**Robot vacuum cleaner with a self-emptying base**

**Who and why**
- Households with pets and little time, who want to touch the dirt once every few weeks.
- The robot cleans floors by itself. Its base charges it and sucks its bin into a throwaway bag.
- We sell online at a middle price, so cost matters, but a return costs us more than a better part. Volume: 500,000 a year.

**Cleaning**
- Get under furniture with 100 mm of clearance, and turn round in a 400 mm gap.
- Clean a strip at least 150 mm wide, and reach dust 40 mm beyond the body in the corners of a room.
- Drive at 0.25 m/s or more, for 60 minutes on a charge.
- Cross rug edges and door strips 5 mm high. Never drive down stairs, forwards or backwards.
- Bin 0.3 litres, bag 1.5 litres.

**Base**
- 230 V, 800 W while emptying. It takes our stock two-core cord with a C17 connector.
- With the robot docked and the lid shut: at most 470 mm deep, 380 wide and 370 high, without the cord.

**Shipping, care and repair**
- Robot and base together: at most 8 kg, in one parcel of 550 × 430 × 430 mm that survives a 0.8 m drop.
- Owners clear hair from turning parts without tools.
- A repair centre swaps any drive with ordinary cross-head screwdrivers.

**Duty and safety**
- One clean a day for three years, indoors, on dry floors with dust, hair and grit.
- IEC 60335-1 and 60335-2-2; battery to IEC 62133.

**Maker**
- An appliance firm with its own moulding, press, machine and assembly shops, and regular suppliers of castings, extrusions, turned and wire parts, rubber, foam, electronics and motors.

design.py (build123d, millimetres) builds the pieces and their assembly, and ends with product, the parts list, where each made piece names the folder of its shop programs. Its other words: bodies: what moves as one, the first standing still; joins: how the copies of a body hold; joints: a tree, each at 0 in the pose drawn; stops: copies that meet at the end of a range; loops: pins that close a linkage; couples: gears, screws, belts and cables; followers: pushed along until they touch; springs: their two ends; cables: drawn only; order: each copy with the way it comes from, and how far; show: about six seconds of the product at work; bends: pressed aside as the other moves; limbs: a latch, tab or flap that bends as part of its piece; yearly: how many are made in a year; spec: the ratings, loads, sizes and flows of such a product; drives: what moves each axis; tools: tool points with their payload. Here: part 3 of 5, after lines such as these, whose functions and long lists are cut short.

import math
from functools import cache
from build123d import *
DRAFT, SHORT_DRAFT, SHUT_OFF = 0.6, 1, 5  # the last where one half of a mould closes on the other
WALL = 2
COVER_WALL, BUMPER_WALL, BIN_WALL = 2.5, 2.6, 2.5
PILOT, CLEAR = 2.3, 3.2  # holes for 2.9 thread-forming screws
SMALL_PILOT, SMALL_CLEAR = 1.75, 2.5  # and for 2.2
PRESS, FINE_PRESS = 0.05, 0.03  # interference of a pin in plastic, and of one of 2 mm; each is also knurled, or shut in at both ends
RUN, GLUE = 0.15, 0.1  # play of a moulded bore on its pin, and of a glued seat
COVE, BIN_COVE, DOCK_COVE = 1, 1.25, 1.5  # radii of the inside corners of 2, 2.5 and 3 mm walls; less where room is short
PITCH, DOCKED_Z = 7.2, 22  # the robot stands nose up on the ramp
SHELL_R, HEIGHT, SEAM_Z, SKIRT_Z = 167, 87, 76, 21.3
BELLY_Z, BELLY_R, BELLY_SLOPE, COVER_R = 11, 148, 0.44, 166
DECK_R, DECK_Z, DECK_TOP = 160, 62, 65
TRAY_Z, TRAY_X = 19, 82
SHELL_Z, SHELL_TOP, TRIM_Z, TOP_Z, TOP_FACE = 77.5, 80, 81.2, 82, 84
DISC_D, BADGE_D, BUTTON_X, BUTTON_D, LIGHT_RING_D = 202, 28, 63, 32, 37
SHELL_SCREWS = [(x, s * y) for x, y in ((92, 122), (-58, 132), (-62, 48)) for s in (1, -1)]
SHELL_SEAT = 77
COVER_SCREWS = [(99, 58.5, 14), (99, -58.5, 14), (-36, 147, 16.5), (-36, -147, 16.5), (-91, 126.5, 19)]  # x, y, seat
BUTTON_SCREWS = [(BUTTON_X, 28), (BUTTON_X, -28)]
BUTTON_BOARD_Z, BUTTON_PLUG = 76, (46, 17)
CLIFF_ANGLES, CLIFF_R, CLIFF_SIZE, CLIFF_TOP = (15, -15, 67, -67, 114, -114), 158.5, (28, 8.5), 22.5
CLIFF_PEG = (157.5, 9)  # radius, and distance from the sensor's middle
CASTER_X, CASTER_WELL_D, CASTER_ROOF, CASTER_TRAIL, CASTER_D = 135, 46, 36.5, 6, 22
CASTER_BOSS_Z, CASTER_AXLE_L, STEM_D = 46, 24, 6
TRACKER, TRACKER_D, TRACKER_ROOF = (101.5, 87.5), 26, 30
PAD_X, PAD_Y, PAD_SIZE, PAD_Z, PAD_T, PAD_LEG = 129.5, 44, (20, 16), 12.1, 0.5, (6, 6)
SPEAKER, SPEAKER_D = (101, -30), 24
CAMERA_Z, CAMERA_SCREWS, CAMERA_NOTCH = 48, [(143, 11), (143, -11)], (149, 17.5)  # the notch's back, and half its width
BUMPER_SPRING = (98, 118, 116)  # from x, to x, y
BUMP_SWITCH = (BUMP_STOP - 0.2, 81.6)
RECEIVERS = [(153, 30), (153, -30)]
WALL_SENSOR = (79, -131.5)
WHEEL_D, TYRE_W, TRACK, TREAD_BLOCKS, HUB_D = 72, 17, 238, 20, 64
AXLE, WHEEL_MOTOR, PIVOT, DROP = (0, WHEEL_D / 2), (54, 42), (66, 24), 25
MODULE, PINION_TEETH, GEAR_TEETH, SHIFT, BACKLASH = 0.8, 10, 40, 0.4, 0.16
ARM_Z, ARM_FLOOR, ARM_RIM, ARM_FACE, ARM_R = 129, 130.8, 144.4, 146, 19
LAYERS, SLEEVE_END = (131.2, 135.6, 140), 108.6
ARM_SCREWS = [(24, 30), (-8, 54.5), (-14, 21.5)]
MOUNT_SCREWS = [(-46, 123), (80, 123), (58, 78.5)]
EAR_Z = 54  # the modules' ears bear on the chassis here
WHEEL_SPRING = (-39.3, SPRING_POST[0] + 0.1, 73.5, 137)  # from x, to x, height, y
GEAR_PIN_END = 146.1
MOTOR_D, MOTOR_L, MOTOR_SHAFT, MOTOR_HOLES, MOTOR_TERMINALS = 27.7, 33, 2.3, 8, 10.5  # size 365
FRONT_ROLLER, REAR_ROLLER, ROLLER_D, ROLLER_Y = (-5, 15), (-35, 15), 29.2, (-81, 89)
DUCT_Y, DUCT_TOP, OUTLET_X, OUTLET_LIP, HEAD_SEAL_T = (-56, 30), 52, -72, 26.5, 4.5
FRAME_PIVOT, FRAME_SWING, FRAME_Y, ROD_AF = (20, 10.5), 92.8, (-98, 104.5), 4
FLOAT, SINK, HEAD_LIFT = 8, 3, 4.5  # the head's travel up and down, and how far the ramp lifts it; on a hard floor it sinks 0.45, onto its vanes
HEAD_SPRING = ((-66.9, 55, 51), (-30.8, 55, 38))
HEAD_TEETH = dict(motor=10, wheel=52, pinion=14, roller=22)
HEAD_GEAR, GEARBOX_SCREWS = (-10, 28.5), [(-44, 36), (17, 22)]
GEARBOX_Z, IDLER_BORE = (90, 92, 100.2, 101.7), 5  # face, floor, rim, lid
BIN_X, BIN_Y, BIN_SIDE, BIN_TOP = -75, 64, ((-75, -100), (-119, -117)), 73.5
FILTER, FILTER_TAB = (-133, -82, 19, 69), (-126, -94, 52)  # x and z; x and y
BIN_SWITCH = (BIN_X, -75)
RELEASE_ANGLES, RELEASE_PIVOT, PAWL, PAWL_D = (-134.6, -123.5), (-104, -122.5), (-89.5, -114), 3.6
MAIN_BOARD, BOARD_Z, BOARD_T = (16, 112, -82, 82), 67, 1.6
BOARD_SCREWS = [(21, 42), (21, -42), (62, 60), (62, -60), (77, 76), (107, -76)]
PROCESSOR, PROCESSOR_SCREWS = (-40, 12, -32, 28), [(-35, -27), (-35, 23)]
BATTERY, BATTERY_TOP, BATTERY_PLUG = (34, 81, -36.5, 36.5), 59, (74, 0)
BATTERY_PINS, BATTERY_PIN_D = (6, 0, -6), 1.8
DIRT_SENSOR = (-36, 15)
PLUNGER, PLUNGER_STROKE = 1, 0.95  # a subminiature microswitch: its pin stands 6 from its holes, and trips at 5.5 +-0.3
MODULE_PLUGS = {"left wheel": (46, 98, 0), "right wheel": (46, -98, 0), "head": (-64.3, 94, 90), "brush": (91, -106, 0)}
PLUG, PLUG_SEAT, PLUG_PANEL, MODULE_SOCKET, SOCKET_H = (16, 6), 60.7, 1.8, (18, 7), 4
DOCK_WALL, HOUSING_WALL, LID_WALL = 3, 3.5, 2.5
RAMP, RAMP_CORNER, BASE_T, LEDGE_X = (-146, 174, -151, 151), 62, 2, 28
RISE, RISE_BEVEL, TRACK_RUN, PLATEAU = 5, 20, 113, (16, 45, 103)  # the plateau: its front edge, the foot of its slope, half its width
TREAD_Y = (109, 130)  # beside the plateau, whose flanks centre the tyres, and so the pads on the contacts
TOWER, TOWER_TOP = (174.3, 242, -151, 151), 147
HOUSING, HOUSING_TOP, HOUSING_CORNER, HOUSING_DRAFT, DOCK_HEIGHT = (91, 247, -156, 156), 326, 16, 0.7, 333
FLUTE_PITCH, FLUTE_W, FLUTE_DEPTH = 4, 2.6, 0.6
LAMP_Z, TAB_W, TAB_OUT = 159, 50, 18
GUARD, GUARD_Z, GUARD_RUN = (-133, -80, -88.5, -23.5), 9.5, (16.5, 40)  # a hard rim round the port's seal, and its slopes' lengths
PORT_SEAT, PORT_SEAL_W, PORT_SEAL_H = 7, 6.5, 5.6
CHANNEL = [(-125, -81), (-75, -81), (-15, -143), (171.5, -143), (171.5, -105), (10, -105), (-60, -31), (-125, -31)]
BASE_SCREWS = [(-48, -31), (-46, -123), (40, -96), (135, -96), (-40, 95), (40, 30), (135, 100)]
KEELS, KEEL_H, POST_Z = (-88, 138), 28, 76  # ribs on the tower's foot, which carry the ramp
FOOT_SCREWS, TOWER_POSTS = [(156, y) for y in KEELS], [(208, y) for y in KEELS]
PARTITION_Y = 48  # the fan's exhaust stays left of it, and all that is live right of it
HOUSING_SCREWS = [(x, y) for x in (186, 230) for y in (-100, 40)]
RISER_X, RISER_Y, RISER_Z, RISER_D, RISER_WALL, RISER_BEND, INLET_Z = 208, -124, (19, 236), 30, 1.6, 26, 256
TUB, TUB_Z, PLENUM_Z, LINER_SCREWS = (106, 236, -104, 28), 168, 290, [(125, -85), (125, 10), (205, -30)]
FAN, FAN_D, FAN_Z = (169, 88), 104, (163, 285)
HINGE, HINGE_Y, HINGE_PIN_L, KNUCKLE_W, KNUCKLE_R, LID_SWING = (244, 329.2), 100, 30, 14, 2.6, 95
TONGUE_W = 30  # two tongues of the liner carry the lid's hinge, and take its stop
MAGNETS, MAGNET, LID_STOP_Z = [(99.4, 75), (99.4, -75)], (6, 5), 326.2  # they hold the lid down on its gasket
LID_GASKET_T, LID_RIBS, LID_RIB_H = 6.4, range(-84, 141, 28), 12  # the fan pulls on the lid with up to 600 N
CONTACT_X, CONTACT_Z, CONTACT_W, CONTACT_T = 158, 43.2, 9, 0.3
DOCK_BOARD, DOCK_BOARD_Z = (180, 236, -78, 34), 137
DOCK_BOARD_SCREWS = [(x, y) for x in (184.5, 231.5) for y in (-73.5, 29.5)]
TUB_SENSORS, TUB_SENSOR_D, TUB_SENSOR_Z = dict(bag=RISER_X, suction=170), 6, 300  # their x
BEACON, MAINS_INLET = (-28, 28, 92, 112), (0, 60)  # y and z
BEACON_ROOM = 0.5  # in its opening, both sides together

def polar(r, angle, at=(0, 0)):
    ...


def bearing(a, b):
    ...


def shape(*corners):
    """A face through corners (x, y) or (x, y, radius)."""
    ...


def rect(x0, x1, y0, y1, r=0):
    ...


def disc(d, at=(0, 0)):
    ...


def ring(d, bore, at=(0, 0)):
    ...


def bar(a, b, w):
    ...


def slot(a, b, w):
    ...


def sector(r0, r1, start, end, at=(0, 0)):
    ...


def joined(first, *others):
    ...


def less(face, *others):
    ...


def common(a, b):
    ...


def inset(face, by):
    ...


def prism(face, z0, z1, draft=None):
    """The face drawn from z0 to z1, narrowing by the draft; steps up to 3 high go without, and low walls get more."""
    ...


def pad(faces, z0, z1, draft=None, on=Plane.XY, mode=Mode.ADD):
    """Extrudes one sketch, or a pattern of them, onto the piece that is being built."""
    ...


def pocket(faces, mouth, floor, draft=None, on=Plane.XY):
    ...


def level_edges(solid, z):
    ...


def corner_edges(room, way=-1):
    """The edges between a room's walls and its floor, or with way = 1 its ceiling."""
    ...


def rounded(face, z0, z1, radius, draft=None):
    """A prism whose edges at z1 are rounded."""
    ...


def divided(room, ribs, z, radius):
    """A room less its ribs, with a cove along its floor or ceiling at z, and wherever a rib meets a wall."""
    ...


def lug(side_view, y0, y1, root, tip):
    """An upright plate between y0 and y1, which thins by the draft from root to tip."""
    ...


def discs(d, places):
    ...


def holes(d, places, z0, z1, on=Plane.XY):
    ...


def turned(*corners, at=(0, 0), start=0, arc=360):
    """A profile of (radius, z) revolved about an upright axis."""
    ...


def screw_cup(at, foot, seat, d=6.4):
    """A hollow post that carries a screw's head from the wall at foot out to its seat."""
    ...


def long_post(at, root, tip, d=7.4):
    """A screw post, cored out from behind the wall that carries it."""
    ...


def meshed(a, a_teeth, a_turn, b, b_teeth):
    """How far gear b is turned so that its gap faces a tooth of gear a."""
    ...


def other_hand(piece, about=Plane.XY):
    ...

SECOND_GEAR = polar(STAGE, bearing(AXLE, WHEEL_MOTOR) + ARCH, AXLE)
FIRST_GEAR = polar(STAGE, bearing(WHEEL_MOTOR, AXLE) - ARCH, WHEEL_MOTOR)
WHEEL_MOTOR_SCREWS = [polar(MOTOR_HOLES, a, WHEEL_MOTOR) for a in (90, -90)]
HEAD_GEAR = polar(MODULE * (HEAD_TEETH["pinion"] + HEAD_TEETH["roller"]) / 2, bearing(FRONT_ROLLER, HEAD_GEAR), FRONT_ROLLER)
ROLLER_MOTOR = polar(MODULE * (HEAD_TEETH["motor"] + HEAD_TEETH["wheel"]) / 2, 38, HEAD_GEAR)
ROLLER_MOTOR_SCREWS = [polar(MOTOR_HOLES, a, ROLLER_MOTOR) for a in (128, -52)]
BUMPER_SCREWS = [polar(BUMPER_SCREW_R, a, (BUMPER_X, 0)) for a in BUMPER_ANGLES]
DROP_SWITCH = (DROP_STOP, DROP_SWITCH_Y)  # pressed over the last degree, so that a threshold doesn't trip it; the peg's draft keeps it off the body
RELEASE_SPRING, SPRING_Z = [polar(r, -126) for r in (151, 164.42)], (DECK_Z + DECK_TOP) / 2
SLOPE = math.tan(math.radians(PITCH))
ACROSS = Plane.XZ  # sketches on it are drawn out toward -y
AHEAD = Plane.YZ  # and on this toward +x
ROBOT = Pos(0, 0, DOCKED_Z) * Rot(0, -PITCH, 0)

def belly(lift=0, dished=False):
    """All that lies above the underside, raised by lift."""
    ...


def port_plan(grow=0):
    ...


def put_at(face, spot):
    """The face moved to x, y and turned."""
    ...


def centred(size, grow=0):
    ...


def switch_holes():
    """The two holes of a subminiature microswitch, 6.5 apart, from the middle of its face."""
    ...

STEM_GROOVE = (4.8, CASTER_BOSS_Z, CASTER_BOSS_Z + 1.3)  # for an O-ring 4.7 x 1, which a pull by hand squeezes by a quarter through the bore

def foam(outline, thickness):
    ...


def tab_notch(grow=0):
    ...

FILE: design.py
def make_release_button():
    """A rocker in the robot's right side; pressed, it swings its pawl in past the bin's tooth."""
    foot, top = 22.2, BIN_TOP + WALL - 0.1
    with BuildPart() as part:
        web = polar(SHELL_R - 1.5, bearing((0, 0), RELEASE_PIVOT))
        plan = joined(sector(SHELL_R - 2.9, SHELL_R - 0.1, *RELEASE_ANGLES), disc(4.6, RELEASE_PIVOT), bar(RELEASE_PIVOT, web, 2.6))
        pad(plan.fillet_2d(0.7 * COVE, plan.vertices().sort_by_distance((*web, 0))[:2]), foot, top)
        pad(bar(RELEASE_PIVOT, PAWL, 2.4), foot, BIN_TOP - 3.3)
        pad(disc(PAWL_D + 1, PAWL), foot, BIN_TOP - 0.3)
        pad(disc(3, RELEASE_PIVOT), top, SHELL_Z + 1.5, 0)
        pad(disc(3, RELEASE_PIVOT), foot, foot - 3)
    return part.part

# ---------------------------------------------------------------- dock

def ramp_z(x):
    return DOCKED_Z + SLOPE * x


def under_ramp(lift=0):
    """All that lies below the plane of the robot's wheels, raised by lift."""
    return ROBOT * prism(rect(-400, 400, -300, 300), -100, lift, 0)


def ramp_plan(by=0):
    x0, x1, y0, y1 = RAMP
    return shape((x0 + by, y0 + by, RAMP_CORNER - by), (x1 + 3 - by, y0 + by), (x1 + 3 - by, y1 - by), (x0 + by, y1 - by, RAMP_CORNER - by))


def channel(grow=0):
    corners = [(x, y, 10 + (grow if k in (0, 2, 6, 7) else -grow)) if x < 100 else (x, y) for k, (x, y) in enumerate(CHANNEL)]
    plain = shape(*CHANNEL)
    moved = inset(plain, -grow).vertices() if grow else plain.vertices()
    return shape(*[(*tuple(moved.sort_by_distance((c[0], c[1], 0))[0])[:2], *c[2:]) for c in corners])


def behind_tower_face(by=0):
    """The tower's front leans back with its draft; the inside of the ramp's end wall leans the other way."""
    x, lean = TOWER[0] - 0.3 - by, 81 * math.tan(math.radians(DRAFT))
    return ACROSS.location * prism(shape((x, -1), (300, -1), (300, 80), (x + (-lean if by else lean), 80)), -200, 200, 0)


TRACKS = Pos(-1, 0, 0) * Rot(0, math.degrees(math.atan(RISE / TRACK_RUN)), 0)  # their slope, in the robot's frame


def mound(side_view, y0, y1, height):
    """A side view drawn across the ramp, between flanks of 45 degrees."""
    front_view = shape((y0 - height - 1, -1), (y1 + height + 1, -1), (y1 - 1, height + 1), (y0 + 1, height + 1))
    return (ACROSS.location * prism(side_view, -200, 200, 0)) & (AHEAD.location * prism(front_view, -200, 200, 0))


@cache
def ramp_top(drop=0):
    """All that lies below the ramp's top, with its tracks, plateau and the port's guard, lowered by drop"""
    (edge, foot, half), (x0, x1, y0, y1), (rear, front) = PLATEAU, GUARD, GUARD_RUN
    bevel = prism(ramp_plan(-RISE_BEVEL / RISE), -1, RISE, math.degrees(math.atan(RISE_BEVEL / RISE)))
    tracks = TRACKS * prism(rect(-200, 20, -200, 200), -20, 0, 0)
    plateau = mound(shape((-200, -1), (foot, -1), (foot, 0), (edge, RISE), (edge, RISE + 1), (-200, RISE + 1)), -half, half, RISE)
    guard = mound(shape((x0 - rear, -1), (x1 + front, -1), (x1, GUARD_Z), (x0, GUARD_Z)), y0, y1, GUARD_Z)
    raised = [*(bevel & tracks).solids(), *(bevel & plateau).solids(), *guard.solids()]
    return under_ramp(-drop).fuse(*[ROBOT * Pos(0, 0, -drop) * solid for solid in raised]).clean()


def seal_seat(grow=0):
    return ROBOT * prism(port_plan(PORT_SEAL_W + 0.2 + grow), PORT_SEAT - grow, GUARD_Z + 1, -15)


CONTACT_SLOT = (165.5, 167.5)
CONTACT_LEADS, CONTACT_LEADS_D = (0, 20), 10  # y and z of the hole that their plug passes, from the ramp into the tower


def ramp_room():
    """The hollow under the ramp; a cove joins its walls to its ceiling, but for the nose, where they are too low for one"""
    t = DOCK_WALL
    walls = prism(ramp_plan(t), -1, 50) - behind_tower_face(t)
    plain = (walls & under_ramp(-t) & prism(rect(-130, 200, -200, 200), -1, 50, 0)).solid()
    coved = plain.fillet(DOCK_COVE, [edge for edge in corner_edges(plain, 1) if edge.center().X > -129])
    clear_of_cove = ROBOT * prism(common(ramp_plan(t + DOCK_COVE), rect(-200, 100, -200, 200)), -t - 1, GUARD_Z, 45)
    return coved + (ramp_top(t) & clear_of_cove) + (walls & ramp_top(t) & prism(rect(-200, -130, -200, 200), -1, 50, 0))


def make_ramp():
    sides = (1, -1)
    with BuildPart() as part:
        add(prism(ramp_plan(), 0, 50) & ramp_top())
        add([behind_tower_face(), seal_seat()], mode=Mode.SUBTRACT)
        add(ramp_room() - seal_seat(WALL), mode=Mode.SUBTRACT)
        add([prism(rect(LEDGE_X, 180, s * (RAMP[3] - 1.6), s * 160), 50, 15) - under_ramp(-4) for s in sides], mode=Mode.SUBTRACT)
        inside = ramp_top(1) - behind_tower_face(1) - seal_seat(1)
        ribs = [prism(rect(x0, x1, y - 1.3, y + 1.3), 46, BASE_T) for x0, x1, y in ((-120, 160, -8), (-120, 160, 8), (-120, 175, 58), (-110, 175, 112), (-100, 175, 126))]
        ribs += [prism(rect(x - 1.3, x + 1.3, y, 149), 46, BASE_T) for x, y in ((-60, -8), (0, -84), (70, -100), (118, -100))]
        walls = prism(less(channel(2.6), channel()), 46, BASE_T)
        add([s for rib in ribs + [walls] for s in (rib & inside).solids()])
        tall = under_ramp(-1) & prism(rect(PLATEAU[1] + 1, 172, -148.5, 148.5), 0, 50, 0)  # here their roots and crossings have coves
        webs = [tall - under_ramp(-DOCK_WALL), *[s for rib in ribs + [walls] if rib & tall for s in (rib & tall).solids()]]
        grid = (webs[0] + webs[1:]).solid()
        add(grid.fillet(COVE, [edge for edge in new_edges(*webs, combined=grid) if edge.length > 3]))
        for x, y in BASE_SCREWS + FOOT_SCREWS:
            add(prism(disc(6.2, (x, y)), ramp_z(x) + RISE, boss_foot(x)) & ramp_top(1))
            add(prism(disc(PILOT, (x, y)), boss_foot(x), 50, 0) & ramp_top(1.8), mode=Mode.SUBTRACT)
        pocket(port_plan(1), 30, BASE_T, 0)
        # each contact lies between walls that take a foot's weight, over an anvil that stops it before it sets
        for y in (PAD_Y, -PAD_Y):
            pod = less(rect(118, CONTACT_X - 7, y - 7.3, y + 7.3, 1.5), rect(120, CONTACT_X, y - 5.3, y + 5.3))
            add((prism(pod, 34, 53) & under_ramp(BELLY_Z - 1)) - under_ramp(-1))
            add((prism(rect(127.6, 129.6, y - 6, y + 6), 34, 53) & under_ramp(BELLY_Z - 2)) - under_ramp(-1))
        pads = [rect(CONTACT_X - 8, CONTACT_SLOT[1] + 1, s * (PAD_Y - 6.5), s * (PAD_Y + 6.5), 1.5) for s in sides]
        add([prism(face, 36, CONTACT_Z) - under_ramp(-1) for face in pads])
        pad([disc(5, (CONTACT_X, s * PAD_Y)) for s in sides], 41, 36)
        holes(SMALL_PILOT, [(CONTACT_X, s * PAD_Y) for s in sides], CONTACT_Z, 36)
        pocket([rect(*CONTACT_SLOT, s * (PAD_Y - 5), s * (PAD_Y + 5)) for s in sides], 50, 38, 0)
        # treads for the wheels, and the ridges that they settle behind
        pocket([rect(x, x + 3, s * TREAD_Y[0], s * TREAD_Y[1], 1) for x in range(-106, -15, 9) for s in sides], 0.5, -0.6, 10, Plane(ROBOT * TRACKS))
        pad([rect(-13, -8.5, s * TREAD_Y[0], s * TREAD_Y[1], 1.8) for s in sides], -0.3, 1, 40, Plane(ROBOT * TRACKS))
        holes(RISER_D + 0.2, [(RISER_Y, RISER_Z[0])], 168, 180, AHEAD)
        pocket([rect(y - 7.5, y + 7.5, -1, 34) for _, y in FOOT_SCREWS], 168, 180, 0, AHEAD)
        holes(CONTACT_LEADS_D, [CONTACT_LEADS], 168, 180, AHEAD)
    return part.part


def boss_foot(x):
    return round(ramp_z(x) - 9.5, 1)


def make_ramp_base():
    """Closes the ramp and its dirt channel from below"""
    with BuildPart() as part:
        pad(common(ramp_plan(DOCK_WALL + 0.3), shape((-127.5, -160), (170.7, -160), (170.7, -96), (146, -96), (146, 160), (-127.5, 160))), 0, BASE_T)
        for x, y in BASE_SCREWS:
            screw_cup((x, y), 0, boss_foot(x) - WALL)
    return part.part


def make_port_seal():
    """Soft foam, squeezed 29% by the bin's floor; the guard lifts the robot's head over it"""
    with BuildPart() as part:
        pad(port_plan(PORT_SEAL_W), 0, PORT_SEAL_H, 15)
        pocket(port_plan(1), 0, PORT_SEAL_H, -1)
    return part.part


CONTACT_BENDS = dict(rise=19, crest=52, run=22.7, lip=8, tail=7, radius=1)
CONTACT_KNEE, CONTACT_HEEL = -8, CONTACT_SLOT[0] + 0.7 - CONTACT_X  # from the screw


def make_dock_contact():
    """A leaf that rises toward the robot's pad; its tail takes the lead under the ramp"""
    t, w, b = CONTACT_T, CONTACT_W, CONTACT_BENDS
    knee, heel = (CONTACT_KNEE, 0), (CONTACT_HEEL, 0)
    crest = polar(b["run"], 180 - b["rise"], knee)
    path = [(heel[0], -b["tail"]), heel, knee, crest, polar(b["lip"], 180 - b["rise"] + b["crest"], crest)]
    ways = [bearing(p, q) for p, q in zip(path, path[1:])]
    turns = [(q - p + 180) % 360 - 180 for p, q in zip(ways, ways[1:])]
    back = [polar(t, ways[0] - 90, path[0])] + [polar(t / math.cos(math.radians(turn / 2)), way + turn / 2 - 90, p)
                                                for p, way, turn in zip(path[1:], ways, turns)] + [polar(t, ways[-1] - 90, path[-1])]
    radii = lambda outer: [0] + [b["radius"] + t * ((turn > 0) == outer) for turn in turns] + [0]
    with BuildPart() as part:
        pad(shape(*[(*p, r) for p, r in zip(path, radii(False))], *[(*p, r) for p, r in zip(back, radii(True))][::-1]), -w / 2, w / 2, 0, ACROSS)
        holes(SMALL_CLEAR, [(0, 0)], -1, 1)
    return part.part


def tower_plan(by=0):
    x0, x1, y0, y1 = TOWER
    return shape((x0 + by, y0 + by, 3.5), (x1 - by, y0 + by, 13 - by), (x1 - by, y1 - by, 13 - by), (x0 + by, y1 - by, 3.5))


EXHAUST = [rect(196, 232, y, y + 5, 2) for y in range(58, 112, 9)]
MOTOR_LEAD, BUSH_D, SIGNAL_LEADS, SIGNAL_LEADS_D = (205, 40.5), 8, (190, -88), 12
VENTS = [rect(y, y + 3, 84, 128, 1.2) for y in range(56, 116, 7)] + [rect(y, y + 3, 20, 64, 1.2) for y in range(-70, -35, 7)]  # the exhaust's, and the board's


def floor_openings():
    return [disc(RISER_D + 0.4, (RISER_X, RISER_Y)), disc(BUSH_D, MOTOR_LEAD), disc(SIGNAL_LEADS_D, SIGNAL_LEADS), *EXHAUST]


def front_openings():
    riser = common(slot((RISER_Y, -10), (RISER_Y, RISER_Z[0]), RISER_D + 0.6), rect(-200, 0, WALL, 100))
    keels = [joined(rect(y - 1.4, y + 1.4, WALL, KEEL_H + 0.5), shape((y - 2.3, WALL), (y + 2.3, WALL), (y, WALL + 2.3))) for y in KEELS]
    return [riser, rect(*BEACON, 4), disc(CONTACT_LEADS_D, CONTACT_LEADS), *keels]


def make_tower():
    top = TOWER_TOP - DOCK_WALL
    with BuildPart() as part:
        pad(tower_plan(), WALL, TOWER_TOP)
        ribs = [prism(rect(100, 300, y - 1.9, y + 1.9), top, foot, 0.5) for y, foot in ((-105.5, 10), (PARTITION_Y, WALL + 0.1), (119, 10))]
        add(divided(prism(tower_plan(DOCK_WALL), WALL, top), ribs, top, DOCK_COVE), mode=Mode.SUBTRACT)
        for at in TOWER_POSTS:
            long_post(at, top, POST_Z, 9.4)
        pad(discs(6.2, HOUSING_SCREWS), top, top - 6)
        holes(PILOT, HOUSING_SCREWS, TOWER_TOP, top - 6)
        pad(discs(5, DOCK_BOARD_SCREWS), top, DOCK_BOARD_Z + BOARD_T)
        holes(SMALL_PILOT, DOCK_BOARD_SCREWS, DOCK_BOARD_Z, top + 1)
        pocket(floor_openings(), TOWER_TOP, top)
        pocket(front_openings(), 170, 182, 0, AHEAD)
        pocket([*VENTS, mains_inlet_plan(0.05)], 234, 245, 0, AHEAD)
    return part.part


def mains_inlet_plan(grow=0):
    """The panel cut-out of an IEC 60320 C18 inlet, 27.5 x 20."""
    (y, z), w, h = MAINS_INLET, 13.75 + grow, 10 + grow
    return shape((y - w, z - h, 1), (y + w, z - h, 1), (y + w, z + h - 5, 1), (y + w - 5, z + h, 1), (y - w + 5, z + h, 1), (y - w, z + h - 5, 1))


def make_tower_foot():
    """Closes the tower, with a groove for its partition, and reaches under the ramp on two keels"""
    with BuildPart() as part:
        pad(joined(tower_plan(), *[slot(at, (180, at[1]), 14) for at in FOOT_SCREWS]), 0, WALL)
        pad(common(tower_plan(DOCK_WALL + 0.2), rect(100, 300, RISER_Y + 17, 200)), WALL, WALL + 3)
        add(rounded(tower_plan(DOCK_WALL + 1.7), WALL + 3, WALL, COVE), mode=Mode.SUBTRACT)
        pad(rect(TOWER[0] + DOCK_WALL + 1, TOWER[1] - DOCK_WALL - 1, PARTITION_Y - 2.5, PARTITION_Y + 2.5), WALL, WALL + 3)
        bays = [rect(TOWER[0] + DOCK_WALL + 0.2, TOWER[1] - DOCK_WALL - 0.2, PARTITION_Y + s * 0.9, PARTITION_Y + s * 10, DOCK_COVE) for s in (1, -1)]
        pocket(less(rect(*TOWER[:2], PARTITION_Y - 3, PARTITION_Y + 3), *bays), WALL + 3, WALL)
        pad([bar(a, b, 2.2) for a, b in zip(FOOT_SCREWS, TOWER_POSTS)], WALL, KEEL_H)
        for at in FOOT_SCREWS:
            screw_cup(at, 0, boss_foot(at[0]) - WALL)
        for at in TOWER_POSTS:
            screw_cup(at, 0, POST_Z - WALL)
        roots = level_edges(part.part, WALL).filter_by_position(Axis.X, 150, 215).filter_by(lambda e: e.length > 8)
        fillet([e for y in KEELS for e in roots.filter_by_position(Axis.Y, y - 5.5, y + 5.5)], 0.8 * COVE)
    return part.part


def riser_body(d, beyond=0):
    (z0, z1), x = RISER_Z, RISER_X - RISER_BEND
    bend = Solid.revolve(Plane(origin=(x, z0, 0), z_dir=(1, 0, 0)).location * disc(d), 90, Axis((x, z0 + RISER_BEND, 0), (0, 0, 1)))
    return bend.fuse(Solid.make_cylinder(d / 2, x - 171.7 + beyond, Plane(origin=(171.7 - beyond, z0, 0), z_dir=(1, 0, 0))),
                     Solid.make_cylinder(d / 2, z1 - z0 - RISER_BEND + beyond, Plane(origin=(RISER_X, z0 + RISER_BEND, 0), z_dir=(0, 1, 0))))


def make_right_riser_half():
    with BuildPart() as part:
        add(riser_body(RISER_D) - riser_body(RISER_D - 2 * RISER_WALL))
        pocket(rect(150, 250, -10, 260), 0, -20, 0)
    return part.part


def make_left_riser_half():
    return other_hand(make_right_riser_half())


COLLAR_W, COLLAR_Y, GUIDE_T = 34, TUB[2] + DOCK_WALL + 3.1, 1.8  # the bag's collar, and the face that it slides on
ELBOW_END = COLLAR_Y - RISER_Y


def elbow_socket():
    z, r = RISER_Z[1] - INLET_Z, RISER_D / 2 - RISER_WALL
    return turned((0, z - 8), (RISER_D / 2 + 0.25, z - 8), (RISER_D / 2 + 0.15, z), (r + 0.25, z), (r, r + 0.3, 10.4), (0, r + 0.3))


def make_elbow():
    """Sits on the riser and enters the bag from the side."""
    z, r = RISER_Z[1] - INLET_Z, RISER_D / 2
    with BuildPart() as part:
        add(turned((0, z - 8), (r + 1.7, z - 8), (r + 1.7, z + 1), (r + 0.3, z + 3), (r + 0.3, r + 0.5, 12), (0, r + 0.5)))
        pad(disc(RISER_D), 0, -ELBOW_END, 0, ACROSS)
        add(elbow_socket(), mode=Mode.SUBTRACT)
        pocket(disc(RISER_D - 2 * RISER_WALL - 0.4), -ELBOW_END, 0, DRAFT, ACROSS)
    return part.part


def housing_plan(by=0):
    x0, x1, y0, y1 = HOUSING
    return rect(x0 + by, x1 - by, y0 + by, y1 - by, HOUSING_CORNER - by)


def hinge_tongues(end, grow=0):
    """The liner's tongues, which lie in notches of the housing's back wall"""
    half = TONGUE_W / 2 + grow
    return [rect(240, end, s * HINGE_Y - half, s * HINGE_Y + half) for s in (1, -1)]


def make_housing():
    """The fluted box that holds bag and fan."""
    floor, lean = TOWER_TOP + DOCK_WALL, (HOUSING_TOP - TOWER_TOP) * math.tan(math.radians(HOUSING_DRAFT))
    with BuildPart() as part:
        pad(housing_plan(), HOUSING_TOP, TOWER_TOP, HOUSING_DRAFT)
        rim, flutes = housing_plan().outer_wire(), []
        count = round(rim.length / FLUTE_PITCH)
        for k in range(count):
            at, along = rim.position_at(k / count), rim.tangent_at(k / count)
            out = along.cross(Vector(0, 0, 1))
            out *= math.copysign(1, out.dot(at - rim.center()))
            if out.X < 0.9:
                top = at + (0, 0, HOUSING_TOP - 1.5)
                vee = Face(Wire.make_polygon([top - out * FLUTE_DEPTH, top + out * 0.15 + along * FLUTE_W * 0.62, top + out * 0.15 - along * FLUTE_W * 0.62]))
                flutes.append(Solid.extrude(vee, out * -lean + (0, 0, TOWER_TOP - HOUSING_TOP)))
        partition = prism(rect(50, 300, 29.6, 33.4), floor, 272, 0.5)  # keeps the fan's exhaust off the bag's side
        add(divided(prism(housing_plan(HOUSING_WALL), HOUSING_TOP, floor, HOUSING_DRAFT), [partition], floor, DOCK_COVE), mode=Mode.SUBTRACT)
        pocket(rect(240, 260, -146, 146), HOUSING_TOP, HOUSING_TOP - 0.5)  # leaves the lid's stop to the liner's tongues
        pocket(hinge_tongues(260, 0.3), HOUSING_TOP, HOUSING_TOP - DOCK_WALL - 0.3)
        pad(ring(44, 40.2, FAN), floor, floor + 8)
        pad(discs(6.2, LINER_SCREWS), floor, TUB_Z - WALL)
        holes(PILOT, LINER_SCREWS, TUB_Z - WALL, TUB_Z - 11)
        holes(CLEAR, HOUSING_SCREWS, TOWER_TOP, floor)
        pocket(floor_openings(), TOWER_TOP, floor)
        holes(3 + GLUE, [(0, LAMP_Z)], 88, 98, AHEAD)
        add(flutes, mode=Mode.SUBTRACT)
    return part.part


def well_plan(grow=0):
    x0, x1, y0, _ = TUB
    return rect(x0 - grow, x1 + grow, y0 - grow, 148.5 + grow, 10 + grow)


def tub_plan(grow=0):
    x0, x1, y0, y1 = TUB
    return rect(x0 - grow, x1 + grow, y0 - grow, y1 + grow, 10 + grow)


def make_liner():
    """The bag's tub, and the shallow room from which the fan draws"""
    top, t = HOUSING_TOP, DOCK_WALL
    with BuildPart() as part:
        pad(common(housing_plan(HOUSING_WALL + 0.3), rect(0, HOUSING[1] - HOUSING_WALL - 0.7, -200, 200)), top - t, top)  # the gated rear edge has more room
        add([rounded(well_plan(), top, PLENUM_Z, DOCK_COVE + t), rounded(tub_plan(), top, TUB_Z, DOCK_COVE + t)])
        fillet(part.faces().filter_by(Plane.XY).sort_by(Axis.Z)[-2].inner_wires()[0].edges(), DOCK_COVE)
        add([rounded(well_plan(-t), top, PLENUM_Z + t, DOCK_COVE), rounded(tub_plan(-t), top, TUB_Z + t, DOCK_COVE)], mode=Mode.SUBTRACT)
        pad(ring(FAN_D + 11.8, FAN_D + 8.2, FAN), PLENUM_Z + 1, PLENUM_Z - 6)
        pocket([disc(9, FAN), *[sector(6.5, 17, a + 8, a + 52, FAN) for a in range(0, 360, 60)]], PLENUM_Z, PLENUM_Z + t)
        for at in LINER_SCREWS:
            screw_cup(at, TUB_Z + t, TUB_Z)
        holes(RISER_D + 0.2, [(RISER_X, INLET_Z)], -TUB[2] + 1, -TUB[2] - t - 1.5, ACROSS)
        pocket(rect(94, 103.8, -TAB_W / 2 - 0.6, TAB_W / 2 + 0.6), top - t, top)
        holes(TUB_SENSOR_D + GLUE, [(x, TUB_SENSOR_Z) for x in TUB_SENSORS.values()], -TUB[2] + 1, -TUB[2] - t - 1.5, ACROSS)
        pad(discs(MAGNET[0] + 2.8, MAGNETS), top - t, top - MAGNET[1] - 1.4)
        holes(MAGNET[0] + GLUE, MAGNETS, top, top - MAGNET[1])
        # the lid's hinge, so that liner and lid lift out together
        pad(hinge_tongues(HOUSING[1] - 0.1), top - t, top)
        (x, z), r = HINGE, KNUCKLE_R
        knuckle = shape((x - r, top), (x + r, top), (x + r - 0.1, z + r, 2.4), (x - r + 0.1, z + r, 2.4))
        for y in (HINGE_Y, -HINGE_Y):
            lug(knuckle, y - KNUCKLE_W / 2, y + KNUCKLE_W / 2, top, DOCK_HEIGHT)
        holes(2 - PRESS, [HINGE], -120, 120, ACROSS)
    return part.part


COLLAR_SLOT, CARD_T = 3.3, 1.9


def guide_hooks(x0, x1, wider=0):
    return [rect(*sorted((s * (COLLAR_W / 2 + x0), s * (COLLAR_W / 2 + x1))), y - wider, y + 8 + wider) for s in (1, -1) for y in (-20, 12)]


def guide_windows():
    return [prism(face, GUIDE_T, -COLLAR_SLOT, 3) for face in guide_hooks(-2.6, 0.58, 0.6)]


def make_collar_guide():
    """Sits on the elbow's end; its four hooks hold the bag's collar against it"""
    with BuildPart() as part:
        pad(less(rect(-COLLAR_W / 2 - 2.3, COLLAR_W / 2 + 2.3, -23, 23, 2), disc(RISER_D + 0.2)), 0, GUIDE_T)
        pad(guide_hooks(-2, 2.3), 0, -COLLAR_SLOT - GUIDE_T)
        add(guide_windows(), mode=Mode.SUBTRACT)
    return part.part


def make_collar_seal():
    """Between the guide and the bag's collar"""
    return foam(ring(COLLAR_W + 1, RISER_D - 3), 2)


TAB_SCREWS, TAB_Z, TAB_SEAT = [(100, 16), (100, -16)], 326.6, 324.4


def lid_relief():
    """The lid has no rear wall, so that it can swing."""
    return prism(rect(HINGE[0] - 2.9, 300, -200, 200), HOUSING_TOP, DOCK_HEIGHT - LID_WALL, SHUT_OFF)


def make_lid():
    """It opens until its rear edge meets the liner's tongues."""
    (x, z), under = HINGE, DOCK_HEIGHT - LID_WALL
    with BuildPart() as part:
        pad(housing_plan(), HOUSING_TOP + 0.5, DOCK_HEIGHT)
        fillet(part.faces().sort_by(Axis.Z)[-1].edges(), 1)
        pocket(housing_plan(2.2), HOUSING_TOP + 0.5, under)
        add(lid_relief(), mode=Mode.SUBTRACT)
        pocket(rect(85, 95, -TAB_W / 2 - 0.3, TAB_W / 2 + 0.3), HOUSING_TOP, TAB_Z + WALL)
        knuckle = shape((x - 4, under + 1), (x - 2.6, z - 2.6, 2.4), (x + 2.5, z - 2.6, 2.4), (x + 2.6, under + 1))
        gap = KNUCKLE_W / 2 + 0.3
        for y, way in [(s * HINGE_Y, way) for s in (1, -1) for way in (1, -1)]:
            pad(knuckle, y + way * gap, y + way * (gap + KNUCKLE_W / 2), 0, ACROSS)
        land = less(well_plan(3.4), well_plan(2)).cut(rect(90, 110, -28, 28), *[rect(230, 250, s * (HINGE_Y - 16), s * (HINGE_Y + 16)) for s in (1, -1)])
        pad([*land.faces(), *discs(MAGNET[0] + 2.8, MAGNETS)], under, LID_STOP_Z)  # suction draws it down on these
        holes(MAGNET[0] + GLUE, MAGNETS, LID_STOP_Z, LID_STOP_Z + MAGNET[1])
        pocket([rect(x - 7, 260, s * HINGE_Y - gap, s * HINGE_Y + gap) for s in (1, -1)], DOCK_HEIGHT, under)
        holes(2 + RUN, [HINGE], -120, 120, ACROSS)
        pad(discs(5.6, TAB_SCREWS), under, TAB_SEAT + WALL)
        holes(SMALL_PILOT, TAB_SCREWS, TAB_SEAT + WALL, DOCK_HEIGHT - 1.4)
        pad([rect(111.5, 230.5, y - 0.8, y + 0.8) for y in LID_RIBS], under, under - LID_RIB_H)
    return part.part


def tab_eye():
    x, z = HOUSING[0] - 0.3, TAB_Z
    return shape((x - 3, z + 1), (x - TAB_OUT + 1.6, z + 3.8, 1.9), (x - TAB_OUT + 1.6, z - 1.8, 1.9))


def make_lid_tab():
    """A loop of leather-grained silicone."""
    x, z = HOUSING[0] - 0.3, TAB_Z
    with BuildPart() as part:
        loop = shape((x, z - 0.8), (x, z + 3), (x - TAB_OUT + 2, z + 5.4, 3.4), (x - TAB_OUT - 1.5, z + 1, 3), (x - TAB_OUT + 2, z - 3.4, 3.4))
        pad(less(loop, tab_eye()), -TAB_W / 2, TAB_W / 2, 0, ACROSS)
        strap = shape((x - 1, z), (95, z), (95.1, TAB_SEAT), (103.2, TAB_SEAT), (103.2, TAB_SEAT + WALL), (96.9, TAB_SEAT + WALL), (96.8, z + WALL), (x - 1, z + WALL))
        pad(strap, -TAB_W / 2, TAB_W / 2, 0, ACROSS)
        holes(SMALL_CLEAR, TAB_SCREWS, TAB_SEAT, TAB_SEAT + WALL)
    return part.part


def lid_gasket_plan():
    return less(well_plan(1.6), well_plan(-4.6))


def make_lid_gasket():
    return foam(lid_gasket_plan(), LID_GASKET_T)


def make_fan_seal():
    """Carries the fan's rim, and seals it to the liner"""
    r, z = FAN_D / 2, FAN_Z[1]
    with BuildPart() as part:
        add(turned((r - 0.2, z - 8), (r + 4, z - 8), (r + 4, PLENUM_Z + 0.8), (r - 6, PLENUM_Z + 0.8), (r - 6, z), (r - 0.2, z)))
    return part.part


def make_fan_mount():
    """A rubber cup under the motor's tail"""
    floor, z = TOWER_TOP + DOCK_WALL, FAN_Z[0]
    with BuildPart() as part:
        add(turned((15, floor), (20, floor), (20, z + 9), (13.9, z + 9), (13.9, z), (6, z), (6, z - 5), (15, z - 5)))
    return part.part


def exhaust_filter_plan():
    return rect(193, 236, 55.5, 112, 3)


def make_exhaust_filter():
    return foam(exhaust_filter_plan(), 8)


def inlet_filter_plan():
    return disc(60, FAN)


def make_inlet_filter():
    return foam(inlet_filter_plan(), 6)


# ---------------------------------------------------------------- bare boards

def bare_board(outline, screws, thickness=BOARD_T):
    with BuildPart() as part:
        pad(outline, 0, thickness)
        holes(SMALL_CLEAR, screws, 0, thickness)
    return part.part


def make_main_board():
    pins = [disc(BATTERY_PIN_D, (BATTERY_PLUG[0], BATTERY_PLUG[1] + y)) for y in BATTERY_PINS]
    return bare_board(less(rect(*MAIN_BOARD), *pins), BOARD_SCREWS)


BUTTON_BOARD_OUTLINE = [(BUTTON_X + x, y) for x, y in ((-20, -22), (-9, -33), (9, -33), (20, -22), (20, 22), (9, 33), (-9, 33), (-20, 22))]


def make_button_board():
    return bare_board(shape(*BUTTON_BOARD_OUTLINE), BUTTON_SCREWS, 1)


def make_dock_board():
    return bare_board(rect(*DOCK_BOARD), [(x, y) for x, y in DOCK_BOARD_SCREWS])


# ---------------------------------------------------------------- bought parts

def screw(d, length, head_d, head_h, tip=None):
    """A pan-head screw with a cross recess; tip: the length of a thread-former's point."""
    point = [(0, -length), (0.1 * d, -length), (d / 2, tip - length)] if tip else [(0, -length), (0.38 * d, -length), (d / 2, 0.12 * d - length)]
    with BuildPart() as part:
        add(turned(*point, (d / 2, 0), (head_d / 2, 0), (head_d / 2, 0.55 * head_h), (0.32 * head_d, head_h), (0, head_h)))
        pocket(joined(rect(-0.25 * head_d, 0.25 * head_d, -0.3, 0.3), rect(-0.3, 0.3, -0.25 * head_d, 0.25 * head_d)), head_h, 0.45 * head_h)
    return part.part


def tapping(d, length):
    return screw(d, length, *{2.9: (5.5, 2.4), 2.2: (4.2, 1.83)}[d], 0.8 * d)


def dowel(d, length, edge=0.2):
    with BuildPart() as part:
        pad(disc(d), 0, length, 0)
        chamfer(part.edges().filter_by(GeomType.CIRCLE), edge)
    return part.part


def grooved_pin(length, start, end):
    """The ridges beside its three grooves bite into the knuckle or lug that holds it."""
    with BuildPart() as part:
        add(dowel(2, length))
        pocket([rect(0.8, 1.2, -0.12, 0.12).rotate(Axis.Z, a) for a in (60, 180, 300)], start, end, 0)
    return part.part


def o_ring(bore, cord):
    with BuildPart() as part:
        Torus((bore + cord) / 2, cord / 2)
    return part.part


def motor_can(d, length, boss, shaft, pitch, tap, leads=0):
    """A motor's case: its face on z = 0, the shaft toward +z."""
    with BuildPart() as part:
        add(turned((shaft / 2 + 0.05, -length), (d / 2, -length, 1), (d / 2, 0, 1), (boss / 2, 0), (boss / 2, 1.5), (shaft / 2 + 0.05, 1.5), (shaft / 2 + 0.05, -4),
                   (d / 2 - 3.5, -4), (d / 2 - 3.5, 3 - length), (shaft / 2 + 0.05, 3 - length)))
        holes(tap, [(0, pitch), (0, -pitch)], 0, -4)
        if leads:
            pad(discs(1.5, [(leads, 0), (-leads, 0)]), -length, -length - 2.5)
    return part.part

def motor_rotor(d, length, shaft, out, tail=0):
    with BuildPart() as part:
        pad(disc(shaft), -length - tail, out, 0)
        pad(disc(d - 7.8), 3.3 - length, -4.3, 0)
    return part.part


def make_bush():
    with BuildPart() as part:
        pad(ring(11, 8), 0, 8, 0)
    return part.part


def make_encoder_magnet():
    with BuildPart() as part:
        pad(ring(12, MOTOR_SHAFT + GLUE / 2), 0, 2.5)
    return part.part


def make_microswitch():
    """Its face lies on x = 0 and looks toward +x."""
    with BuildPart() as part:
        pad(rect(-6.5, 0, -6.4, 6.4), 0, 5.8, 0)
        holes(2, switch_holes(), 0, 5.8)
        pocket(rect(-1.55, 1.55, 2.3, 3.7), 0, -3.5, 0, AHEAD)
    return part.part


def make_switch_plunger():
    with BuildPart() as part:
        pad(rect(-1.5, 1.5, 2.35, 3.65), -2, PLUNGER, 0, AHEAD)
    return part.part


def make_tact_switch():
    """PTS810: 4.2 x 3.2, and 2.5 high with its stem."""
    with BuildPart() as part:
        pad(centred((4.2, 3.2)), 0, 1.8)
        holes(2.3, [(0, 0)], 1.8, 0.7)
    return part.part


def make_tact_stem():
    with BuildPart() as part:
        pad(disc(2.2), 1, 2.5)
    return part.part


def plug_tongue(grow=0):
    """One corner is cut off as a key."""
    x, y = 6.5 + grow, 1.3 + grow
    return shape((-x, -y), (x, -y), (x, y - 1.2), (x - 1.2, y), (-x, y))


def make_module_plug():
    """Its flange lies on z = 0, and a catch at each end holds it in its panel."""
    end = PLUG[0] / 2
    with BuildPart() as part:
        pad(centred(PLUG), -3.6, 0, 0)
        pad(centred(PLUG, 1.2), 0, 1.2)
        pad(plug_tongue(), 1.2, 5.8, 0)
        chamfer(part.faces().sort_by(Axis.Z)[-1].edges(), 0.5)
        pad([shape((s * end, -PLUG_PANEL - 0.1), (s * (end + 0.5), -PLUG_PANEL - 0.1), (s * end, -3.6)) for s in (1, -1)], -2, 2, 0, ACROSS)
    return part.part


def make_module_socket():
    with BuildPart() as part:
        pad(centred(MODULE_SOCKET), -2.9, SOCKET_H, 0)
        pad(centred(MODULE_SOCKET, 1.5), 0, 1)
        pocket(plug_tongue(0.05), -2.9, 1.7, 0)
        pocket(centred((15, 4.6)), -2.9, -2, 45)
    return part.part


def make_tub_sensor():
    """Its barrel stands on z = 0 and looks toward +z."""
    with BuildPart() as part:
        pad(rect(-6, 6, -6, 6, 1), -4, 0, 0)
        pad(disc(TUB_SENSOR_D), 0, DOCK_WALL)
        holes(3, [(0, 0)], DOCK_WALL, DOCK_WALL - 0.5)
    return part.part


def make_lead_bush():
    r = BUSH_D / 2 + 0.15
    with BuildPart() as part:
        add(turned((2.2, -7), (r - 0.6, -7), (r, -6), (r, 0), (5.5, 0), (5.5, 1.5), (2.2, 1.5)))
    return part.part


def make_cliff_sensor():
    """An infrared pair behind two windows, flush with the rim's cone."""
    (length, width), (peg_r, peg_y) = CLIFF_SIZE, CLIFF_PEG
    with BuildPart() as part:
        add(prism(rect(CLIFF_R - width / 2, CLIFF_R + width / 2, -length / 2, length / 2, 3.6), BELLY_Z, CLIFF_TOP, 0) & belly(0.2))
        add([prism(rect(CLIFF_R - 2.6, CLIFF_R + 2.6, s * 1, s * 11, 1.5), BELLY_Z, 21, 0) - belly(1) for s in (1, -1)], mode=Mode.SUBTRACT)
        pad(rect(CLIFF_R - 6.6, CLIFF_R - 3, -4, 4), 16.3, 18, 0)  # the bottom cover holds it in by this ear
        holes(2.4 - PRESS, [(peg_r, peg_y), (peg_r, -peg_y)], CLIFF_TOP, CLIFF_TOP - 3.8)
    return part.part


def make_floor_tracker():
    with BuildPart() as part:
        add(turned((0, -5), (6, -5, 2), (6, 0), (11, 0), (11, 6), (0, 6)))
    return part.part


def make_camera():
    with BuildPart() as part:
        pad(rect(140, 158, -14.5, 14.5, 2), CAMERA_Z, CAMERA_Z + WALL)
        pad(rect(148, 158, -14, 14, 1), CAMERA_Z + WALL, 68, 0)
        pad([disc(11, (0, 61)), disc(5, (9.5, 56))], 158, 161, 0, AHEAD)
        holes(SMALL_CLEAR, CAMERA_SCREWS, CAMERA_Z, CAMERA_Z + WALL)
    return part.part


def make_infrared_sensor():
    with BuildPart() as part:
        pad(rect(-3, 3, -4.5, 4.5, 1), 0, 5, 0)
        pad(disc(3.6, (0, 2.6)), 3, 4.2, 0, AHEAD)
        pad(disc(2), 0, -2)
    return part.part


def make_speaker():
    with BuildPart() as part:
        add(turned((0, 1.5), (10, 0.6), (10, 0), (SPEAKER_D / 2, 0), (SPEAKER_D / 2, 3), (7, 4.5), (7, 7), (0, 7)))
    return part.part


def make_dirt_sensor():
    with BuildPart() as part:
        pad(disc(20), 0, 0.6)
    return part.part


def make_battery():
    with BuildPart() as part:
        pad(rect(*BATTERY, 3), BELLY_Z + COVER_WALL + 0.1, BATTERY_TOP, 0)
        pocket(rect(BATTERY_PLUG[0] - 2.5, BATTERY_PLUG[0] + 2.5, -9, 9), BATTERY_TOP, BATTERY_TOP - 5, 0)
    return part.part


def make_battery_connector():
    x, y = BATTERY_PLUG
    with BuildPart() as part:
        pad(rect(x - 3, x + 3, y - 10, y + 10), BATTERY_TOP, BOARD_Z, 0)
        pad([rect(x - 2.5, x + 2.5, y + k - 0.4, y + k + 0.4) for k in (-6, 0, 6)], BATTERY_TOP, BATTERY_TOP - 4.5, 0)
    return part.part


def make_processor():
    x0, x1, y0, y1 = PROCESSOR
    with BuildPart() as part:
        pad(rect(*PROCESSOR, 2), 0, BOARD_T)
        pad(rect(x0 + 9, x1 - 9, y0 + 8, y1 - 8, 1), BOARD_T, BOARD_T + 3)
        pad(rect(x1 - 6, x1 - 1, -18, 14), BOARD_T, BOARD_T + 2.5)
        holes(SMALL_CLEAR, PROCESSOR_SCREWS, 0, BOARD_T)
    return part.part


def make_filter():
    """A pleated cartridge in a rubber frame, with a pull tab underneath."""
    x0, x1, z0, z1 = FILTER
    with BuildPart() as part:
        pad(rect(x0 - 0.35, x1 + 0.35, z0 - 0.35, z1 + 0.35, 2.35), -46, -63.2, 0, ACROSS)
        pocket(rect(x0 + 3, x1 - 3, z0 + 3, z1 - 3), -46, -63.2, 0, ACROSS)
        folds = [(x0 + 3 + k * (x1 - x0 - 6) / 22, 47.5 + 13 * (k % 2)) for k in range(23)]
        pad(shape(*folds, *[(x, y + 2) for x, y in folds[::-1]]), z0 + 3, z1 - 3, 0)
        pad(common(tab_notch(-0.4), rect(-130, -90, 50, 63.2)), BELLY_Z + 0.4, z0, 0)
    return part.part


def make_bag():
    """A nonwoven bag with a card collar."""
    x0, x1, y, floor = RISER_X - COLLAR_W / 2, RISER_X + COLLAR_W / 2, COLLAR_Y, TUB_Z + DOCK_WALL
    with BuildPart() as part:
        pad(rect(TUB[0] + 7, TUB[1] - 7, y + 7, TUB[3] - 6), floor, 308, 0)
        fillet(part.edges(), 14)
        pad(disc(RISER_D - 2, (RISER_X, INLET_Z)), 0.5 - y - COLLAR_SLOT, -y - 14, 0, ACROSS)
        hollow = prism(rect(TUB[0] + 8, TUB[1] - 8, y + 8, TUB[3] - 7), floor + 1, 307, 0)
        add(hollow.fillet(13, hollow.edges()), mode=Mode.SUBTRACT)
        pad(rect(x0, x1, floor, 314, 2), CARD_T - y - COLLAR_SLOT, -y - COLLAR_SLOT, 0, ACROSS)
        holes(RISER_D - 4, [(RISER_X, INLET_Z)], -y + 1, -y - 16, ACROSS)
    return part.part


FAN_TERMINALS = [(x, -28) for x in (3, 11)]


def make_fan_motor():
    (z0, z1), r = FAN_Z, FAN_D / 2
    with BuildPart() as part:
        add(turned((0, z0), (14, z0), (14, z0 + 12), (38, z0 + 12, 5), (38, z1 - 40), (r, z1 - 40, 3),
                   (r, z1, 4), (18, z1), (18, z1 - 2), (r - 2, z1 - 2), (r - 2, z1 - 38),
                   (27, z1 - 38), (27, z0 + 15), (4.05, z0 + 15), (4.05, z0 + 3), (0, z0 + 3)))
        pocket([rect(-10, 10, z0 + 18, z0 + 34, 3)], -45, 45, 0, ACROSS)
        pad([put_at(centred((0.8, 4.8)), (x, y, 0)) for x, y in FAN_TERMINALS], z0 + 12, z0 + 6, 0)
    return part.part


def make_fan_rotor():
    (z0, z1), r = FAN_Z, FAN_D / 2
    with BuildPart() as part:
        add(turned((0, z0 + 3.2), (4, z0 + 3.2), (4, z0 + 15.3), (11, z0 + 15.3), (11, z0 + 32), (20, z0 + 32), (20, z1 - 44), (4, z1 - 44),
                   (4, z1 - 16), (r - 7, z1 - 16), (r - 7, z1 - 14.5), (4, z1 - 14.5), (4, z1 - 6), (0, z1 - 6)))
        pad([bar(polar(16, a), polar(r - 8, a + 35), 1) for a in range(0, 360, 40)], z1 - 14.5, z1 - 4, 0)
    return part.part


def make_beacon():
    """It is glued onto the sill of the tower's opening, and has room at its sides and top"""
    y0, y1, z0, z1 = BEACON
    with BuildPart() as part:
        pad(rect(y0 + BEACON_ROOM / 2, y1 - BEACON_ROOM / 2, z0 + GLUE / 2, z1 + GLUE / 2 - BEACON_ROOM, 4), 175.2, 184, 0, AHEAD)
    return part.part


def make_mains_inlet():
    y, z = MAINS_INLET
    with BuildPart() as part:
        pad(mains_inlet_plan(), 223, 241.5, 0, AHEAD)
        pad(rect(y - 15.3, y + 15.3, z - 11.5, z + 11.5, 2), 241.5, 243, 0, AHEAD)
        for s in (1, -1):  # its two catches
            pad(shape((238.3, z + s * 9.5), (238.3, z + s * 10.7), (237.8, z + s * 10.7), (234, z + s * 9.5)), -y - 4, 4 - y, 0, ACROSS)
        pocket(mains_inlet_plan(-1.75), 243, 226, 0, AHEAD)
        pad([rect(y + s * 7 - 1, y + s * 7 + 1, z - 4, z) for s in (1, -1)], 226, 238, 0, AHEAD)
    return part.part


def make_lamp():
    with BuildPart() as part:
        add(turned((0, 0), (1.9, 0), (1.9, 1), (1.5, 1), (1.5, 5.16, 1.45), (0, 5.16)))
        pad([rect(x - 0.25, x + 0.25, -0.25, 0.25) for x in (-1.25, 1.25)], 0, -4, 0)
    return part.part


# ---------------------------------------------------------------- where every copy stands

COPIES = {}  # piece: [(role, body, place)]
SIDES = {"left": 1, "right": -1}
HERE, FLIP = Location(), Rot(180, 0, 0)
FLOATING = ("head", "roller frame", "front roller", "rear roller", "roller cluster", "idler", "roller motor")  # the bodies that the ramp lifts


def place(piece, body, places=HERE, role=None):
    """Notes copies of a piece; all but the dock's are given in the robot's frame."""
    frame = HERE if body in ("dock", "lid", "fan") else ROBOT * Pos(0, 0, HEAD_LIFT * (body in FLOATING))
    COPIES.setdefault(piece, []).extend((role or piece, body, frame * at) for at in (places if isinstance(places, list) else [places]))


def on_head(x, y, z):
    return x, y, z + HEAD_LIFT


def named(*roles):
    return [f"{piece}-{k}" for role in roles for piece, rows in COPIES.items() for k, row in enumerate(rows, 1) if row[0] == role]


def copies(piece, solid):
    return [at * solid for _, _, at in COPIES[piece]]


def across(side, at, out, turn=0, inward=False):
    """A place on an axis that runs across the robot, with z outward or inward."""
    return ACROSS.location * Pos(*at, -side * out) * Rot(0, 0, turn) * (FLIP if (side > 0) != inward else HERE)


def from_above(places, z):
    return [Pos(x, y, z) for x, y in places]


def from_below(places, z):
    return [Pos(x, y, z) * FLIP for x, y in places]


def spanning(a, b):
    return Plane(origin=a, z_dir=Vector(b) - Vector(a)).location


LONG, SCREW, SMALL = "Screw 2.9x19", "Screw 2.9x9.5", "Screw 2.2x6.5"

for piece in ("Chassis", "Bottom cover", "Top shell", "Top ring", "Top disc", "Head carrier", "Brush case",
              "Brush case lid", "Camera", "Battery", "Battery connector"):
    place(piece, "robot")
place("Badge", "robot", Pos(0, 0, TOP_FACE - 0.9))
place("Light ring", "robot", Pos(BUTTON_X, 0))
place("Button", "button", Pos(BUTTON_X, 0))
place("Button board", "robot", Pos(0, 0, BUTTON_BOARD_Z))
place("Tact switch", "robot", Pos(BUTTON_X, 0, BUTTON_BOARD_Z + 1))
place("Tact switch stem", "button", Pos(BUTTON_X, 0, BUTTON_BOARD_Z + 1))
place("Main board", "robot", Pos(0, 0, BOARD_Z))
place("Vision processor", "robot", Pos(0, 0, BOARD_Z))
place("Speaker", "robot", Pos(*SPEAKER, TRAY_Z + WALL))
place("Floor tracker", "robot", Pos(*TRACKER, TRACKER_ROOF + 3))
place("Cliff sensor", "robot", [Rot(0, 0, a) for a in CLIFF_ANGLES])
place("Dock receiver", "robot", from_above(RECEIVERS, DECK_TOP))
place("Wall sensor", "robot", Pos(*WALL_SENSOR, DECK_Z) * Rot(0, 0, bearing((0, 0), WALL_SENSOR)) * FLIP)
place("Charging pad", "robot", [Pos(PAD_X, s * PAD_Y, PAD_Z) for s in SIDES.values()])
place(SCREW, "robot", [Pos(*at) * FLIP for at in COVER_SCREWS], "cover screws")
place(SCREW, "robot", from_above(SHELL_SCREWS, SHELL_SEAT), "shell screws")
place(SMALL, "robot", from_above(BOARD_SCREWS + PROCESSOR_SCREWS, BOARD_Z + BOARD_T), "board screws")
place(SMALL, "robot", from_above(CAMERA_SCREWS, CAMERA_Z + WALL), "camera screws")
place(SMALL, "robot", from_above(BUTTON_SCREWS, BUTTON_BOARD_Z + 1), "button screws")

for module, (x, y, turn) in MODULE_PLUGS.items():
    place("Module plug", "robot", Pos(x, y, PLUG_SEAT) * Rot(0, 0, turn), f"{module} plug")
    place("Module socket", "robot", Pos(x, y, DECK_TOP) * Rot(0, 0, turn), f"{module} socket")

for piece in ("Bumper", "Bumper strip", "Front window", "Side window"):
    place(piece, "bumper")
place(SMALL, "bumper", from_below(BUMPER_SCREWS, SKIRT_Z + 1.9), "strip screws")

place("Caster fork", "caster", Pos(CASTER_X, 0))
place("Caster stem", "caster", Pos(CASTER_X, 0))
place("Stem ring", "caster", Pos(CASTER_X, 0, sum(STEM_GROOVE[1:]) / 2))
CASTER_AXLE = (CASTER_X - CASTER_TRAIL, CASTER_D / 2)
place("Caster axle", "caster", across(1, CASTER_AXLE, -CASTER_AXLE_L / 2))
place("Caster roller", "caster roller", across(1, CASTER_AXLE, 0))

SECOND_TURN = meshed(AXLE, GEAR_TEETH, 0, SECOND_GEAR, PINION_TEETH)
FIRST_TURN = meshed(SECOND_GEAR, GEAR_TEETH, SECOND_TURN, FIRST_GEAR, PINION_TEETH)
SPRINGS = {}  # role: the piece, its end on the robot, the body at its other end, and that end
for hand, s in SIDES.items():
    arm, wheel, rotor, Hand = f"{hand} arm", f"{hand} wheel", f"{hand} motor", hand.capitalize()
    place(f"{Hand} wheel mount", "robot", ACROSS.location)
    place(f"{Hand} wheel arm", arm, ACROSS.location)
    place(f"{Hand} arm cover", arm, ACROSS.location)
    place("Pivot pin", "robot", across(s, PIVOT, ARM_FLOOR + 0.2), f"{hand} pivot")
    place("Gear pin 2x16", arm, across(s, FIRST_GEAR, GEAR_PIN_END - 16), f"{hand} gear pins")
    place("Gear pin 2x20", arm, across(s, SECOND_GEAR, GEAR_PIN_END - 20), f"{hand} gear pins")
    place("Bush", arm, across(s, AXLE, ARM_FLOOR - 8), f"{hand} bush")
    place("Wheel motor", arm, across(s, WHEEL_MOTOR, ARM_Z), f"{hand} motor")
    place("Wheel motor rotor", rotor, across(s, WHEEL_MOTOR, ARM_Z), f"{hand} rotor")
    place("Encoder board", arm, across(s, WHEEL_MOTOR, ARM_Z - MOTOR_L, 90 + 90 * s, True), f"{hand} encoder")
    place("Encoder magnet", rotor, across(s, WHEEL_MOTOR, ARM_Z - MOTOR_L - 3.2, inward=True), f"{hand} magnet")
    place("Motor pinion", rotor, across(s, WHEEL_MOTOR, LAYERS[2] - 0.1, meshed(FIRST_GEAR, GEAR_TEETH, FIRST_TURN, WHEEL_MOTOR, PINION_TEETH)), f"{hand} pinion")
    place("Cluster gear", f"{hand} first gear", across(s, FIRST_GEAR, LAYERS[1], FIRST_TURN), f"{hand} first gear")
    place("Cluster gear", f"{hand} second gear", across(s, SECOND_GEAR, LAYERS[0], SECOND_TURN), f"{hand} second gear")
    place("Output gear", wheel, across(s, AXLE, 0), f"{hand} output")
    place("Wheel hub", wheel, across(s, AXLE, 0), f"{hand} hub")
    place("Tyre", wheel, across(s, AXLE, TRACK / 2), f"{hand} tyre")
    place(SCREW, wheel, across(s, AXLE, 113.8, inward=True), f"{hand} wheel screw")
    place("Screw M2.5x5", arm, [across(s, at, ARM_FLOOR) for at in WHEEL_MOTOR_SCREWS], f"{hand} motor screws")
    place(SMALL, arm, [across(s, at, ARM_FACE) for at in ARM_SCREWS], f"{hand} arm screws")
    place(SCREW, "robot", from_below([(x, s * y) for x, y in MOUNT_SCREWS], EAR_Z - 2.5), f"{hand} mount screws")
    x0, x1, z, y = WHEEL_SPRING
    SPRINGS[f"{hand} wheel spring"] = ("Wheel spring", (x0, s * y, z), arm, (x1, s * y, z))
    x0, x1, y = BUMPER_SPRING
    SPRINGS[f"{hand} bumper spring"] = ("Bumper spring", (x0, s * y, SPRING_Z), "bumper", (x1, s * y, SPRING_Z))
    for kind, (x, y) in (("bump", BUMP_SWITCH), ("drop", DROP_SWITCH)):
        place("Microswitch", "robot", Pos(x, s * y, DECK_TOP), f"{hand} {kind} switch")
        place("Microswitch plunger", f"{hand} {kind} plunger", Pos(x, s * y, DECK_TOP), f"{hand} {kind} plunger")
place("Microswitch", "robot", Pos(*BIN_SWITCH, DECK_TOP) * Rot(0, 0, 180), "bin switch")
place("Microswitch plunger", "bin plunger", Pos(*BIN_SWITCH, DECK_TOP) * Rot(0, 0, 180) * Pos(-PLUNGER_STROKE, 0), "bin plunger")
SPRINGS["head spring"] = ("Head spring", HEAD_SPRING[0], "head", on_head(*HEAD_SPRING[1]))
SPRINGS["release spring"] = ("Release spring", (*RELEASE_SPRING[0], SPRING_Z), "release", (*RELEASE_SPRING[1], SPRING_Z))
for role, (piece, a, _, b) in SPRINGS.items():
    place(piece, "robot", spanning(a, b), role)

for piece, body in (("Head hood", "head"), ("Head duct", "head"), ("Roller frame", "roller frame"), ("Frame latch", "roller frame")):
    place(piece, body)
place("Head seal", "head", AHEAD.location * Pos(0, 0, OUTLET_X - HEAD_SEAL_T))
place("Dirt sensor", "head", Pos(*DIRT_SENSOR, DUCT_TOP))
place("Roller gearbox", "head", ACROSS.location)
place("Roller gearbox lid", "head", ACROSS.location)
place("Screw 2.2x16", "head", [across(1, at, GEARBOX_Z[3]) for at in GEARBOX_SCREWS], "gearbox screws")
place("Frame rod", "roller frame", across(1, FRAME_PIVOT, FRAME_Y[0]))
place("Gear pin 2x12", "head", across(1, HEAD_GEAR, GEARBOX_Z[0] + 0.7))
place("Roller motor", "head", across(1, ROLLER_MOTOR, GEARBOX_Z[0], 38))
place("Roller motor rotor", "roller motor", across(1, ROLLER_MOTOR, GEARBOX_Z[0]))
place("Screw M2.5x5", "head", [across(1, at, GEARBOX_Z[1]) for at in ROLLER_MOTOR_SCREWS], "roller motor screws")
HEAD_TURN = meshed(FRONT_ROLLER, HEAD_TEETH["roller"], 0, HEAD_GEAR, HEAD_TEETH["pinion"])
